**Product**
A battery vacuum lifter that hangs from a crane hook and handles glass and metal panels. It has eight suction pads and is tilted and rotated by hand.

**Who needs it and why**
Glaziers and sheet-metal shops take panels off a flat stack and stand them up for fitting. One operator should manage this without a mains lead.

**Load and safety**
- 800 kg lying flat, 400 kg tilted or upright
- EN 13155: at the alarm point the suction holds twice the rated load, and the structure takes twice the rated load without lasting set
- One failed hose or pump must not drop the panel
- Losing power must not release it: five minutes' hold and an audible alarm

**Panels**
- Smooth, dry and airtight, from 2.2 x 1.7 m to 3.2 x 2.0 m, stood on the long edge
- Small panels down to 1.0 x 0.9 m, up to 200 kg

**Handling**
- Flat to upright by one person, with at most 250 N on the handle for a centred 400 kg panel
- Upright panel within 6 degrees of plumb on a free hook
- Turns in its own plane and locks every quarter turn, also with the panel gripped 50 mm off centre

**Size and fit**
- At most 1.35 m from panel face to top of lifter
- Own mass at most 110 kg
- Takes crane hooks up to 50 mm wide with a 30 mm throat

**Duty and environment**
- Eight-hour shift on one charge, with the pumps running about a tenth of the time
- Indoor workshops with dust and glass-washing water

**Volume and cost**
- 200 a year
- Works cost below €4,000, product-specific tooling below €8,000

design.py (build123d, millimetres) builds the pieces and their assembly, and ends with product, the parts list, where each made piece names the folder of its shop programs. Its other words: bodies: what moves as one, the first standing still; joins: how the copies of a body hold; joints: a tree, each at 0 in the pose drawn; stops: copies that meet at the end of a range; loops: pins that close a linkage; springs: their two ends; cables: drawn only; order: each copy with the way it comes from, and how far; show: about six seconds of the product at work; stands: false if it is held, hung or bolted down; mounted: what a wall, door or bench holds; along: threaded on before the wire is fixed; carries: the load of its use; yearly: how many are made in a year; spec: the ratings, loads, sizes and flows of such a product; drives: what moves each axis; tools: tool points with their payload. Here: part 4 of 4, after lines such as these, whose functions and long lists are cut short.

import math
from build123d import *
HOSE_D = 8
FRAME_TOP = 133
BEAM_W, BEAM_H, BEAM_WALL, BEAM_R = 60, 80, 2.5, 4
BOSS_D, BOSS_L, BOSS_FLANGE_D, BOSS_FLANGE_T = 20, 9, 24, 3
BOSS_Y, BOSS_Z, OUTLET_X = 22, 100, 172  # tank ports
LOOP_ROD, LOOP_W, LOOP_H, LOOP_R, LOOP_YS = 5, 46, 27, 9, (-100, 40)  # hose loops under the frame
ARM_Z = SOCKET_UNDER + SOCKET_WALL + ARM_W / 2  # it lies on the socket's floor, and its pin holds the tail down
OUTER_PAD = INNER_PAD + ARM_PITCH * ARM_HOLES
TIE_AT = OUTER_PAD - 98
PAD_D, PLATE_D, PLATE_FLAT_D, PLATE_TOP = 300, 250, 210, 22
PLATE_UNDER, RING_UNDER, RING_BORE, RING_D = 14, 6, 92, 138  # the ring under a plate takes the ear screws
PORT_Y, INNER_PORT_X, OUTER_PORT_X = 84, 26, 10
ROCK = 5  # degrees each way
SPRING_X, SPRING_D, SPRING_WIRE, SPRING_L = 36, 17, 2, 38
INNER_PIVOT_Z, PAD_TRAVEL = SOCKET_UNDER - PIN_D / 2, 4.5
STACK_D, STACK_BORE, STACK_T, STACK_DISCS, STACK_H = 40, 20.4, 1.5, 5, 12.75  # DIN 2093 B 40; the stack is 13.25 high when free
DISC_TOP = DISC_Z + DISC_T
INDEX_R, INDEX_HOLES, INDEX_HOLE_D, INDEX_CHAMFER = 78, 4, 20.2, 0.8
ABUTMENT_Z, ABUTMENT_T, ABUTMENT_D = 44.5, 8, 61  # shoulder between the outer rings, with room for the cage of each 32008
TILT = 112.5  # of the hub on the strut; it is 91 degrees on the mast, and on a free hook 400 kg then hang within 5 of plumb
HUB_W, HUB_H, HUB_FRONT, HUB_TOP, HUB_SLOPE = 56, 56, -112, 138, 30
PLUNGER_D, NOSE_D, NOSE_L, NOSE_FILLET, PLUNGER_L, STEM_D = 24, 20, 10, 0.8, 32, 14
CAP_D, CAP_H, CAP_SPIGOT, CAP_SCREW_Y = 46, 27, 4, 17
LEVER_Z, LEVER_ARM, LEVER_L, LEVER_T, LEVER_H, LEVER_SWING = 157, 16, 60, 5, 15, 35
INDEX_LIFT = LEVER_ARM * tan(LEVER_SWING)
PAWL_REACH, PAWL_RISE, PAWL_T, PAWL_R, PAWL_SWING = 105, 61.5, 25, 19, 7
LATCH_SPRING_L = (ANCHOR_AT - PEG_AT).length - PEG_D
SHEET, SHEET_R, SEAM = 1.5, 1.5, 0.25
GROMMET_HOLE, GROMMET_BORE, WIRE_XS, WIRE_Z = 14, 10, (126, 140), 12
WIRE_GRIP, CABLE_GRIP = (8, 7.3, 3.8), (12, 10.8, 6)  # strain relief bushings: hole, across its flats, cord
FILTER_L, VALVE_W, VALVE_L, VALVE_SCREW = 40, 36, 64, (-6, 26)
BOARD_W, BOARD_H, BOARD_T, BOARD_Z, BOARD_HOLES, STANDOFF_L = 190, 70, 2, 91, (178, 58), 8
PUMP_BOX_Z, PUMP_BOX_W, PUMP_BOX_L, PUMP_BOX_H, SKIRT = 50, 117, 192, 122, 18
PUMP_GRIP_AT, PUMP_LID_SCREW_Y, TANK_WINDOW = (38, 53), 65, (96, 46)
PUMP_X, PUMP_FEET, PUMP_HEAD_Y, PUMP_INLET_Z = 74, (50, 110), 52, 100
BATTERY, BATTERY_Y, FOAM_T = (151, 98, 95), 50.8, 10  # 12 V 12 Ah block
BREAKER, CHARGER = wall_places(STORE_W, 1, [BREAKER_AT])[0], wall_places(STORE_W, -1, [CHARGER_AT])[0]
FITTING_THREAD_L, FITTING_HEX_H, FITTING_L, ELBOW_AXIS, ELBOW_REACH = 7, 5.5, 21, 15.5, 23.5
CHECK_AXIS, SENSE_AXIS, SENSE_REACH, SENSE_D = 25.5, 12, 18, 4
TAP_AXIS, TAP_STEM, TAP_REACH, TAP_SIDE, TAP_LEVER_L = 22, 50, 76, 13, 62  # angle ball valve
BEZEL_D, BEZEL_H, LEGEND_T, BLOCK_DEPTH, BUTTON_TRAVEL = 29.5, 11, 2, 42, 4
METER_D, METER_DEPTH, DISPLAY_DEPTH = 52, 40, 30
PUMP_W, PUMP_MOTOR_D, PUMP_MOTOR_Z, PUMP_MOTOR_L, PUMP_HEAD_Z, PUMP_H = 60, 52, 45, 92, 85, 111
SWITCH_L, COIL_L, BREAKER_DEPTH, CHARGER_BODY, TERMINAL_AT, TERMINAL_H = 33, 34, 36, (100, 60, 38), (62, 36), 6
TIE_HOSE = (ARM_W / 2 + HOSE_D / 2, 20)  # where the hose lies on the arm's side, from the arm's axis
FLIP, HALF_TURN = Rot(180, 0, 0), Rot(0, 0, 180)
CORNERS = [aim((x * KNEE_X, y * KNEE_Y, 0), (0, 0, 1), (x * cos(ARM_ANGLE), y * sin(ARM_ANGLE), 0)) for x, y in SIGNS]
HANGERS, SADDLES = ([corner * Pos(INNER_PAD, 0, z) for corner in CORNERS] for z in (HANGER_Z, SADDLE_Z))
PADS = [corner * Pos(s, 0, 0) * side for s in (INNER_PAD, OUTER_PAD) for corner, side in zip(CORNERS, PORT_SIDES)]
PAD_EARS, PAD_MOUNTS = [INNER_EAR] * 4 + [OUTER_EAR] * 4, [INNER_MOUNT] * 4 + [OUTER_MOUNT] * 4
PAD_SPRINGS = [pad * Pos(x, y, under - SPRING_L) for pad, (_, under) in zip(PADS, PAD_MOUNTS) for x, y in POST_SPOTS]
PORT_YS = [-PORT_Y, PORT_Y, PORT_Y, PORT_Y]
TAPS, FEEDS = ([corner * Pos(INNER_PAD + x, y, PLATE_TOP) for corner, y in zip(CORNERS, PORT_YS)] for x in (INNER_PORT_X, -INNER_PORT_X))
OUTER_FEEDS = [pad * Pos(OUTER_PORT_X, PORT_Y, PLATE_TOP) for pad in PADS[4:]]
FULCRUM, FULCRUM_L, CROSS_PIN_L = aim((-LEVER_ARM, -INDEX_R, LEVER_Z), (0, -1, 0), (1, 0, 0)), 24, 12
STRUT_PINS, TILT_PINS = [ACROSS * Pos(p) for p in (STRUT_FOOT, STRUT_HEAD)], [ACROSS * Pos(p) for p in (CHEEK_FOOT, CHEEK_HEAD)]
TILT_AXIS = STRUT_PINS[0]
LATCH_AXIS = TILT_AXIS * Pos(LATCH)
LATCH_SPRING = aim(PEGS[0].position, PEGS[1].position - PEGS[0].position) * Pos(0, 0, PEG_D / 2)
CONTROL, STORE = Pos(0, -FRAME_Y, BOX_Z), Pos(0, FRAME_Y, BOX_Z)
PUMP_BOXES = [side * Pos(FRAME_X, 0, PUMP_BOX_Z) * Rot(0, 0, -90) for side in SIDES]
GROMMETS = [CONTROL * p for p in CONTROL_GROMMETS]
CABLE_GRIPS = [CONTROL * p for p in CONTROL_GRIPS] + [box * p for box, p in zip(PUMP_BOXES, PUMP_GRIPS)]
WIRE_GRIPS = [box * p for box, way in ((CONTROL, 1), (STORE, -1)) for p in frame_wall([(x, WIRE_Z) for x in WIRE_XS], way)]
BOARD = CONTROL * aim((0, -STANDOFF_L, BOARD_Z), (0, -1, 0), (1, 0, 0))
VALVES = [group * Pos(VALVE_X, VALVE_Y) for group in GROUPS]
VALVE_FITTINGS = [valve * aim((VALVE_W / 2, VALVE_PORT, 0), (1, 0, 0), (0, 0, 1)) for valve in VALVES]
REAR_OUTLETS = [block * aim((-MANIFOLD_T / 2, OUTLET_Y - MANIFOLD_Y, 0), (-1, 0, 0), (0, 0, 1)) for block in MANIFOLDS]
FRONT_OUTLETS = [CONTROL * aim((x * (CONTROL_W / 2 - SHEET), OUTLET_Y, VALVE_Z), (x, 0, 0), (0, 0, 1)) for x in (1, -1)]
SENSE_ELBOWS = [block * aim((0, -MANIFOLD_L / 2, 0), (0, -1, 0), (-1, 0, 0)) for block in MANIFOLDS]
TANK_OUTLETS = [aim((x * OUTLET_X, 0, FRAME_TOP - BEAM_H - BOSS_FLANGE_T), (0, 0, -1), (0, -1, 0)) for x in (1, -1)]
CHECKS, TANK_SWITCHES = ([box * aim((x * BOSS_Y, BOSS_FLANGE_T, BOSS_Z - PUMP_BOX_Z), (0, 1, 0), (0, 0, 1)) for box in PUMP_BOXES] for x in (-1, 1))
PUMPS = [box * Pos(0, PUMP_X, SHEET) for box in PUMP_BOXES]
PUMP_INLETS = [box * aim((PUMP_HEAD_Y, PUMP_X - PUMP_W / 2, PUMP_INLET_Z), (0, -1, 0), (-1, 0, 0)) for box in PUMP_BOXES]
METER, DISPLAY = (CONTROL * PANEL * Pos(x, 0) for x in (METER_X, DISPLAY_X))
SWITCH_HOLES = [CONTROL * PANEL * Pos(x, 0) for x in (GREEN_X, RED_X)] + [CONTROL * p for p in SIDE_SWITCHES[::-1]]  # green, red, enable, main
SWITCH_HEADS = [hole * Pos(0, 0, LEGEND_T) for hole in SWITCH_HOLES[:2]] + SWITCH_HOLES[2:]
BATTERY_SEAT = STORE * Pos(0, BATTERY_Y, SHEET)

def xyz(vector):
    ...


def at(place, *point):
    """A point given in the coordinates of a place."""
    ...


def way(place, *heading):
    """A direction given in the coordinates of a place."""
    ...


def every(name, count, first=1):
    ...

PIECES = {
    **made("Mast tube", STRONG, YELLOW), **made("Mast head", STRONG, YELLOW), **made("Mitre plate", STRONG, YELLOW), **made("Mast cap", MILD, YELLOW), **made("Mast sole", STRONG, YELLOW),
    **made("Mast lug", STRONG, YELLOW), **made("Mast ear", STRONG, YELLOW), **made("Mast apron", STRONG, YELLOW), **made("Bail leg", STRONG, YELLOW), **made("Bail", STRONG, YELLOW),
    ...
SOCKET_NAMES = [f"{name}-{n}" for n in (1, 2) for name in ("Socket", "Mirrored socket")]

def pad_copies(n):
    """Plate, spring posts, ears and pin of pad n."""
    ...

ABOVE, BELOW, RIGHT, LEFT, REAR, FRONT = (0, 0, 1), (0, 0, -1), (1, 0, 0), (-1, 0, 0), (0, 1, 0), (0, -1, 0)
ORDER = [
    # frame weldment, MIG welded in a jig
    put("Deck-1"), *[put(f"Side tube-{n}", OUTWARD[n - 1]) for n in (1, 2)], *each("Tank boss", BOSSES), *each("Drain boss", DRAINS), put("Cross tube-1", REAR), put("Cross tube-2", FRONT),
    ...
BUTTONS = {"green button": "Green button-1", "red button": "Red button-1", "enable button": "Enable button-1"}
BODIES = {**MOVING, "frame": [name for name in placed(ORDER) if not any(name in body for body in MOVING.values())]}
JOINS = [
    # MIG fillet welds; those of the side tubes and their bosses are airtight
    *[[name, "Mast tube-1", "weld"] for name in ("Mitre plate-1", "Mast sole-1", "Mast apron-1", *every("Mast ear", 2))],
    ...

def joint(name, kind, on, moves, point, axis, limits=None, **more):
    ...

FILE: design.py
JOINTS = [
    joint("strut", "hinge", "lifting arm", "strut", at(STRUT_PINS[1], 0, 0, 0), RIGHT),
    joint("cheeks", "hinge", "lifting arm", "cheeks", at(TILT_PINS[1], 0, 0, 0), RIGHT),
    joint("tilt latch", "hinge", "strut", "latch", at(LATCH_AXIS, 0, 0, 0), RIGHT, [0, PAWL_SWING]),
    joint("tilt", "hinge", "strut", "hub", at(TILT_AXIS, 0, 0, 0), RIGHT, [0, TILT], after={"tilt latch": PAWL_SWING}, holds_by=["Pawl-1", "Hub-1"]),
    joint("index lever", "hinge", "hub", "index lever", at(FULCRUM, 0, 0, 0), FRONT, [0, LEVER_SWING], holds_by="hand"),
    joint("index pin", "slide", "hub", "index pin", (0, -INDEX_R, DISC_TOP), ABOVE, [0, round(INDEX_LIFT, 2)]),
    joint("rotation", "hinge", "hub", "frame", (0, 0, ABUTMENT_Z), ABOVE, after={"index lever": LEVER_SWING}, holds_by=["Index pin-1", "Index disc-1"]),
    *[joint(f"saddle {n}", "slide", "frame", f"saddle {n}", at(saddle, 0, 0, 0), BELOW, [0, PAD_TRAVEL]) for n, saddle in enumerate(SADDLES, 1)],
    *[joint(f"pad {n}", "hinge", f"saddle {n}" if n <= 4 else "frame", f"pad {n}", at(pad, 0, 0, pivot), way(pad, 0, 1, 0), [-ROCK, ROCK]) for n, (pad, (pivot, _)) in enumerate(zip(PADS, PAD_MOUNTS), 1)],
    *[joint(f"ball valve {n}", "hinge", f"pad {n}", f"valve lever {n}", at(tap, TAP_STEM, TAP_SIDE, TAP_AXIS), way(tap, 0, -1, 0), [0, 90], holds_by=[f"Ball valve lever-{n}", f"Ball valve-{n}"]) for n, tap in enumerate(TAPS, 1)],
    *[joint(name, "slide", "frame", name, at(place, 0, 0, BEZEL_H), way(place * FLIP), [0, BUTTON_TRAVEL]) for name, place in zip(BUTTONS, SWITCH_HEADS)],
    joint("main switch", "hinge", "frame", "main switch", at(SWITCH_HEADS[3], 0, 0, BEZEL_H), RIGHT, [0, 90], holds_by=["Main switch knob-1", "Main switch head-1"]),
]

STOPS = [
    *[{"joint": "tilt", "at": angle, "between": ["Stop pin-1", "Hub-1"]} for angle in (0, TILT)],
    {"joint": "tilt latch", "at": 0, "between": ["Pawl-1", "Hub-1"]},
    {"joint": "tilt latch", "at": PAWL_SWING, "between": ["Pawl-1", "Stop pin-2"]},
    {"joint": "index pin", "at": 0, "between": ["Index pin-1", "Index disc-1"]},
    *[{"joint": "index lever", "at": angle, "between": ["Index lever-1", "Index cap-1"]} for angle in (0, LEVER_SWING)],
    *[{"joint": f"pad {n}", "at": angle, "between": [post, tube]} for n, tube in enumerate(SOCKET_NAMES + every("Arm", 4), 1) for post, angle in zip(pad_copies(n)[1], (-ROCK, ROCK))],
    *[{"joint": f"saddle {n}", "at": end, "between": [f"Inner pad pin-{n}", stop]} for n, tube in enumerate(SOCKET_NAMES, 1) for end, stop in ((0, tube), (PAD_TRAVEL, f"Pad hanger-{n}"))],
]

SPRINGS = [
    {"copy": "Latch spring-1", "from": ["strut", at(LATCH_SPRING, 0, 0, 0)], "to": ["latch", at(LATCH_SPRING, 0, 0, LATCH_SPRING_L)]},
    {"copy": "Index spring-1", "from": ["index pin", [0, -INDEX_R, DISC_TOP + PLUNGER_L]], "to": ["hub", [0, -INDEX_R, HUB_TOP - CAP_SPIGOT]]},
    *[{"copy": f"Pad spring-{n}", "from": [f"pad {(n + 1) // 2}", at(place, 0, 0, 0)], "to": ["frame", at(place, 0, 0, SPRING_L)]} for n, place in enumerate(PAD_SPRINGS, 1)],
    *[{"copy": f"Disc springs-{n}", "from": ["frame", at(place, 0, 0, 0)], "to": [f"saddle {n}", at(place, 0, 0, STACK_H)]} for n, place in enumerate(HANGERS, 1)],
]

BLUE, BLACK, RED = "#2b7de0 plastic", "black rubber", "red rubber"
WIRE_D, PUMP_CABLE_D, INSERT = WIRE_GRIP[2], CABLE_GRIP[2], 8  # INSERT: how far a hose is drawn into its fitting
SAGS = [  # two points of each blue hose: along the arm, out from its middle, height
    [(330, 84, 66), (480, 62, 90)], [(295, 78, 92), (420, 52, 128)], [(336, 90, 28), (470, 76, 52)], [(340, 84, 70), (490, 66, 92)]]

# Plugs on the relay board, from its middle: signal plugs stand in a row, power plugs lie at the side edges
PLUG_ROW, PLUG_H, POWER_PLUG_H = -24, 7, 4
PLUGS = {"meter": -58, "left valve": -36, "display": -14, "right valve": 10, "green button": 30, "red button": 48, "enable button": 64}
PUMP_PLUG_Y, SUPPLY_PLUG_Y, SUPPLY_PITCH = 10, -14, 5.08


def via(place, point, heading=None, body="frame"):
    return [body, at(place, *point), way(place, *heading) if heading else None]


def cable(d, finish, *stops):
    """A stop without a heading takes that of the line between its neighbours."""
    through = [[body, point, heading or xyz((Vector(stops[k + 1][1]) - Vector(stops[k - 1][1])).normalized())] for k, (body, point, heading) in enumerate(stops)]
    return {"d": d, "finish": finish, "through": through}


def leaving(place, body="frame", mouth=(0, 0, FITTING_L), out=ABOVE):
    """The end of a hose in a fitting, and its mouth."""
    return [via(place, Vector(mouth) - Vector(out) * depth, out, body) for depth in (INSERT, -2)]


def leaving_elbow(place, body="frame", axis=ELBOW_AXIS, reach=ELBOW_REACH):
    return leaving(place, body, (reach, 0, axis), RIGHT)


def backwards(stops):
    return [[body, point, heading and xyz(-Vector(heading))] for body, point, heading in stops[::-1]]


def inward(place, outside=4, inside=5):
    """Straight through a grommet or a grip, from outside."""
    return [via(place, (0, 0, z), BELOW) for z in (outside, -inside)]


def on_side(x, point, heading=None, place=Location()):
    """A stop of the right side, or its mirror image."""
    return via(place, (x * point[0], *point[1:]), heading and (x * heading[0], *heading[1:]))

def pad_hose(n):
    corner, y = CORNERS[n], PORT_YS[n] / PORT_Y
    return cable(
        HOSE_D, BLUE, *leaving_elbow(TAPS[n], f"pad {n + 1}", TAP_AXIS, TAP_REACH), *[via(corner, (s, y * out, z)) for s, out, z in SAGS[n]],
        *[via(corner, (TIE_AT + s, y * (TIE_HOSE[0] + 0.05), ARM_Z + TIE_HOSE[1]), RIGHT) for s in (-6, 6)], via(corner, (OUTER_PAD - 31, y * 58, 134), (1, y * 0.7, 0)),
        via(OUTER_FEEDS[n], (0, 0, 60), BELOW, f"pad {n + 5}"), *backwards(leaving(OUTER_FEEDS[n], f"pad {n + 5}")))


def circuit_hoses(n):
    """Circuit 0 has the right pump and tank and serves the front right and rear left pads; circuit 1 the other diagonal."""
    x, front, rear, loop_z = (1, -1)[n], (3, 2)[n], (1, 0)[n], FRAME_TOP - BEAM_H - BOSS_FLANGE_T - ELBOW_AXIS
    front_arch = [[(222, -290, 160), (296, -200, 160)], [(206, -311, 117)]][n]
    return [
        cable(HOSE_D, BLACK, *leaving_elbow(CHECKS[n], axis=CHECK_AXIS), via(PUMP_INLETS[n], (ELBOW_REACH + 26, 0, ELBOW_AXIS), LEFT), *backwards(leaving_elbow(PUMP_INLETS[n]))),
        cable(
            HOSE_D, BLACK, *leaving_elbow(TANK_OUTLETS[n]), on_side(x, (OUTLET_X, LOOP_YS[0] - 10, loop_z), FRONT), on_side(x, (208, -218, 44), FRONT),
            *inward(GROMMETS[2 * n]), *backwards(leaving(VALVE_FITTINGS[n]))),
        cable(HOSE_D, BLACK, *leaving_elbow(FRONT_OUTLETS[n]), *[on_side(x, point) for point in front_arch], via(FEEDS[front], (0, 0, 60), BELOW, f"pad {front + 1}"), *backwards(leaving(FEEDS[front], f"pad {front + 1}"))),
        cable(
            HOSE_D, BLACK, *leaving(REAR_OUTLETS[n]), on_side(x, (0, (-116, -98)[n], (10, 28)[n]), LEFT, CONTROL), *backwards(inward(GROMMETS[3 - 2 * n])),
            on_side(-x, (210, -308, 72), (0.3, 1, -0.6)), on_side(-x, (224, -225, 35), REAR), *[on_side(-x, (OUTLET_X + 16, y, loop_z), REAR) for y in (LOOP_YS[0] - 10, LOOP_YS[1] + 10)],
            on_side(-x, (250, 126, 75), (0.5, 0.35, 1)), on_side(-x, (293, 152, 128), (1, 0.5, 0)), via(FEEDS[rear], (0, 0, 60), BELOW, f"pad {rear + 1}"), *backwards(leaving(FEEDS[rear], f"pad {rear + 1}"))),
        cable(
            SENSE_D, BLUE, *leaving_elbow(SENSE_ELBOWS[n], axis=SENSE_AXIS, reach=SENSE_REACH), on_side(x, (70, -134, 30), (-1, 0, 0.4), CONTROL), via(DISPLAY, (x * 26, -34, -50), (-x * 0.6, 1, -0.2)),
            via(DISPLAY, (x * 8, -8, -DISPLAY_DEPTH - 4), ABOVE), via(DISPLAY, (x * 8, -8, -DISPLAY_DEPTH), ABOVE)),
    ]


def from_plug(name):
    return [via(BOARD, (PLUGS[name], PLUG_ROW, BOARD_T + PLUG_H + rise), ABOVE) for rise in (0, 6)]


def into_back(place, depth, x=0, y=0):
    return [via(place, (x, y, -depth - gap), ABOVE) for gap in (4, 0)]


def circuit_wires(n):
    x, box = (1, -1)[n], PUMP_BOXES[n]
    switch_end = (BOSS_Y + x * 13.5, PUMP_GRIP_AT[0] - 12, BOSS_Z - PUMP_BOX_Z)
    under_check = [via(box, (-40, 24, 24), RIGHT), via(box, (-12, 24, 28), (1, 0, 0.5))] if n else []
    return [
        cable(
            PUMP_CABLE_D, BLACK, via(BOARD, (x * BOARD_W / 2, PUMP_PLUG_Y, BOARD_T + POWER_PLUG_H), (x, 0, 0)), *backwards(inward(CABLE_GRIPS[n], 7, 10)), on_side(x, (204, -252, 100), (0.3, 0, -1)),
            on_side(x, (226, -222, 53), (0.5, 1, 0)), on_side(x, (244, -172, 54), (0.2, 1, 0.2)), *inward(CABLE_GRIPS[2 + n], 7, 10), *under_check, via(box, switch_end, (-x, 0, 0.6 * n))),
        cable(
            WIRE_D, BLACK, via(box, (BOSS_Y, 22, BOSS_Z - PUMP_BOX_Z - 13.5), BELOW), via(box, (0, 22, 12), LEFT), via(box, (-65, 26, 14), LEFT),
            via(PUMPS[n], (-86, -30, 26), (0, 1, 0.4)), via(PUMPS[n], (PUMP_HEAD_Y - PUMP_W / 2 + 2 - PUMP_MOTOR_L, -14, PUMP_MOTOR_Z - 12), RIGHT)),
        cable(WIRE_D, BLACK, *from_plug(("right valve", "left valve")[n]), on_side(x, (10, -46, 44), BELOW, CONTROL), via(VALVES[n], (-VALVE_W / 2 - COIL_L, 0, 0), RIGHT)),
    ]


def supply_run(k):
    """Under the frame, from the battery box into the control box, and up its rear wall."""
    return [*backwards(inward(WIRE_GRIPS[2 + k], 6, 8)), *inward(WIRE_GRIPS[k], 6, 7.5), via(CONTROL, (WIRE_XS[k], -20, WIRE_Z + 12.5), ABOVE)]


def supply_plug(pin):
    return via(BOARD, (BOARD_W / 2, SUPPLY_PLUG_Y + (0.5 - pin) * SUPPLY_PITCH, BOARD_T + POWER_PLUG_H), LEFT)


PLUS, MINUS = (BATTERY_SEAT * Pos(TERMINAL_AT[0], y * TERMINAL_AT[1], BATTERY[2] + TERMINAL_H) for y in (1, -1))
BREAKER_BACK, CHARGER_BACK = STORE * BREAKER * Pos(0, 0, -SHEET - BREAKER_DEPTH), STORE * CHARGER * Pos(0, 0, -SHEET - CHARGER_BODY[2] / 2)

# Supply rails
#   Battery rail, 12 V from the 12 Ah battery, 12 A through the breaker and the main switch: red and black 2.5 mm2 wires to plug J1.
#   Two pump rails, 12 V, 4 A (10 A at start), each behind its own 5 A fuse: relays K1 and K2 with their coils, plugs J2 and J3,
#   4 x 1 mm2 cables to each vacuum switch and on to its motor.
#   Control rail, 12 V, 1 A behind the 2 A fuse: relays K3 and K4, lamps, meter, display and the four valve coils, by plugs J4 to J10.
#   Alarm rail, from the control rail or, when that fails, from a 9 V block on the board: buzzer and red lamp.
#   Charging, 14.4 V 1.5 A: from the charger through the breaker to the battery, whatever the main switch does.
# Each vacuum switch closes the coil of its pump's relay. The display's output holds K3 while both circuits are under -65 kPa: green lamp.
# The green button pulses the valves to vacuum and arms the alarm (K4); the red and the enable button, in series, pulse them to air and disarm it.
# Armed, it sounds whenever K3 drops: low vacuum, a blown control fuse, a tripped breaker, a flat battery or the main switch turned off.
# At -65 kPa a pad holds 4.3 kN. With one circuit lost, a stiff 800 kg put 2.5 kN on an inner pad and 1.4 on an outer one.
# No hose or cable crosses the tilt or the rotation axis.
CABLES = [
    *[pad_hose(n) for n in range(4)],
    *[run for n in (0, 1) for run in circuit_hoses(n) + circuit_wires(n)],
    cable(WIRE_D, RED, via(PLUS, (0, 0, 0), ABOVE), via(PLUS, (15, -2, 15), RIGHT), via(PLUS, (31, -8, -4), (0, -0.25, -1)), via(BREAKER_BACK, (9, 0, 0), ABOVE)),
    cable(WIRE_D, RED, via(BREAKER_BACK, (-9, 0, 0), BELOW), via(STORE, (101, 45, 30), (0, -0.4, -1)), via(STORE, (116, 38, 14), (1, -0.15, 0)), via(STORE, (WIRE_XS[1] - 2, 27, 12), (0.5, -1, 0)), *supply_run(1), via(SWITCH_HOLES[3], (8, -16, -35), (0, 1, 0))),
    cable(WIRE_D, RED, via(SWITCH_HOLES[3], (8, 0, -SHEET - BLOCK_DEPTH), BELOW), supply_plug(0)),
    cable(
        WIRE_D, BLACK, via(MINUS, (0, 0, 0), ABOVE), via(MINUS, (14, 0, 14), RIGHT), via(MINUS, (30, 4, -4), BELOW), via(STORE, (WIRE_XS[0], 21, 28), BELOW), *supply_run(0),
        via(CONTROL, (WIRE_XS[0] - 6, -18, 52), (-0.3, 0, 1)), supply_plug(1)),
    cable(WIRE_D, RED, via(CHARGER_BACK, (-10, CHARGER_BODY[1] / 2, 0), REAR), via(STORE, (-85, 72, 120), (1, -0.4, 0)), via(STORE, (65, 51, 118), RIGHT), via(STORE, (94, 51, 85), BELOW), via(BREAKER_BACK, (-9, 5, 0), ABOVE)),
    cable(WIRE_D, BLACK, via(CHARGER_BACK, (40, CHARGER_BODY[1] / 2, 0), REAR), via(MINUS, (-150, 0, 10), RIGHT), via(MINUS, (-40, 0, 6), RIGHT), via(MINUS, (-4, 0, -2), RIGHT)),
    cable(WIRE_D, BLACK, *from_plug("meter"), *into_back(METER, METER_DEPTH)),
    cable(WIRE_D, BLACK, *from_plug("display"), *into_back(DISPLAY, DISPLAY_DEPTH, 0, 8)),
    *[cable(WIRE_D, BLACK, *from_plug(name), *into_back(hole, SHEET + BLOCK_DEPTH, 0, 8)) for name, hole in zip(("green button", "red button"), SWITCH_HOLES)],
    cable(WIRE_D, BLACK, *from_plug("enable button"), via(SWITCH_HOLES[2], (16, -10, -35), LEFT)),
]

product = {
    "name": "Eight-pad battery vacuum panel lifter",
    "yearly": 200,
    "pieces": PIECES,
    "bodies": BODIES,
    "joins": JOINS,
    "joints": JOINTS,
    "stops": STOPS,
    "loops": [
        {"between": ["cheeks", "hub"], "at": at(TILT_PINS[0], 0, 0, 0), "axis": list(RIGHT)},
        {"between": ["index lever", "index pin"], "at": at(FULCRUM, LEVER_ARM, 0, 0), "axis": list(FRONT), "type": "slot", "along": list(RIGHT)}],
    "springs": SPRINGS,
    "cables": CABLES,
    "order": ORDER,
    "show": [
        {"move": {"green button": BUTTON_TRAVEL}, "seconds": 0.3},
        {"move": {"green button": 0, "tilt latch": PAWL_SWING}, "seconds": 0.4},
        {"move": {"tilt": TILT}, "seconds": 2},
        {"move": {"tilt latch": 0, "index lever": LEVER_SWING}, "seconds": 0.5},
        {"move": {"rotation": 180}, "seconds": 2.5},
        {"move": {"index lever": 0}, "seconds": 0.4},
    ],
    "drives": [],  # both axes are worked by hand; the only motors are those of the pumps
    "tools": [{"on": "Deck-1", "at": [0, 0, 0], "payload_kg": 800}],  # lying flat; upright, friction on the pads allows 400 kg
    "carries": [{"on": every("Inner pad plate", 4) + every("Outer pad plate", 4), "newtons": 7850}],
    "stands": False,
    "mounted": ["Bail-1"],
    "spec": {
        "grams": 86000,
        "volts": 12,
        "watts": 110,
        "flows": [  # vacuum, through an outer pad's port and through a tank
            {"of": "air", "bar": 0.75, "in": at(OUTER_FEEDS[0], 0, 0, 1 + PLATE_UNDER - PLATE_TOP), "out": at(OUTER_FEEDS[0], 0, 0, FITTING_L - 1), "bore": 5},
            {"of": "air", "bar": 0.75, "in": at(TANK_OUTLETS[0], ELBOW_REACH - 1, 0, ELBOW_AXIS), "out": at(CHECKS[0], ELBOW_REACH - 1, 0, CHECK_AXIS), "bore": 5}],
    },
}
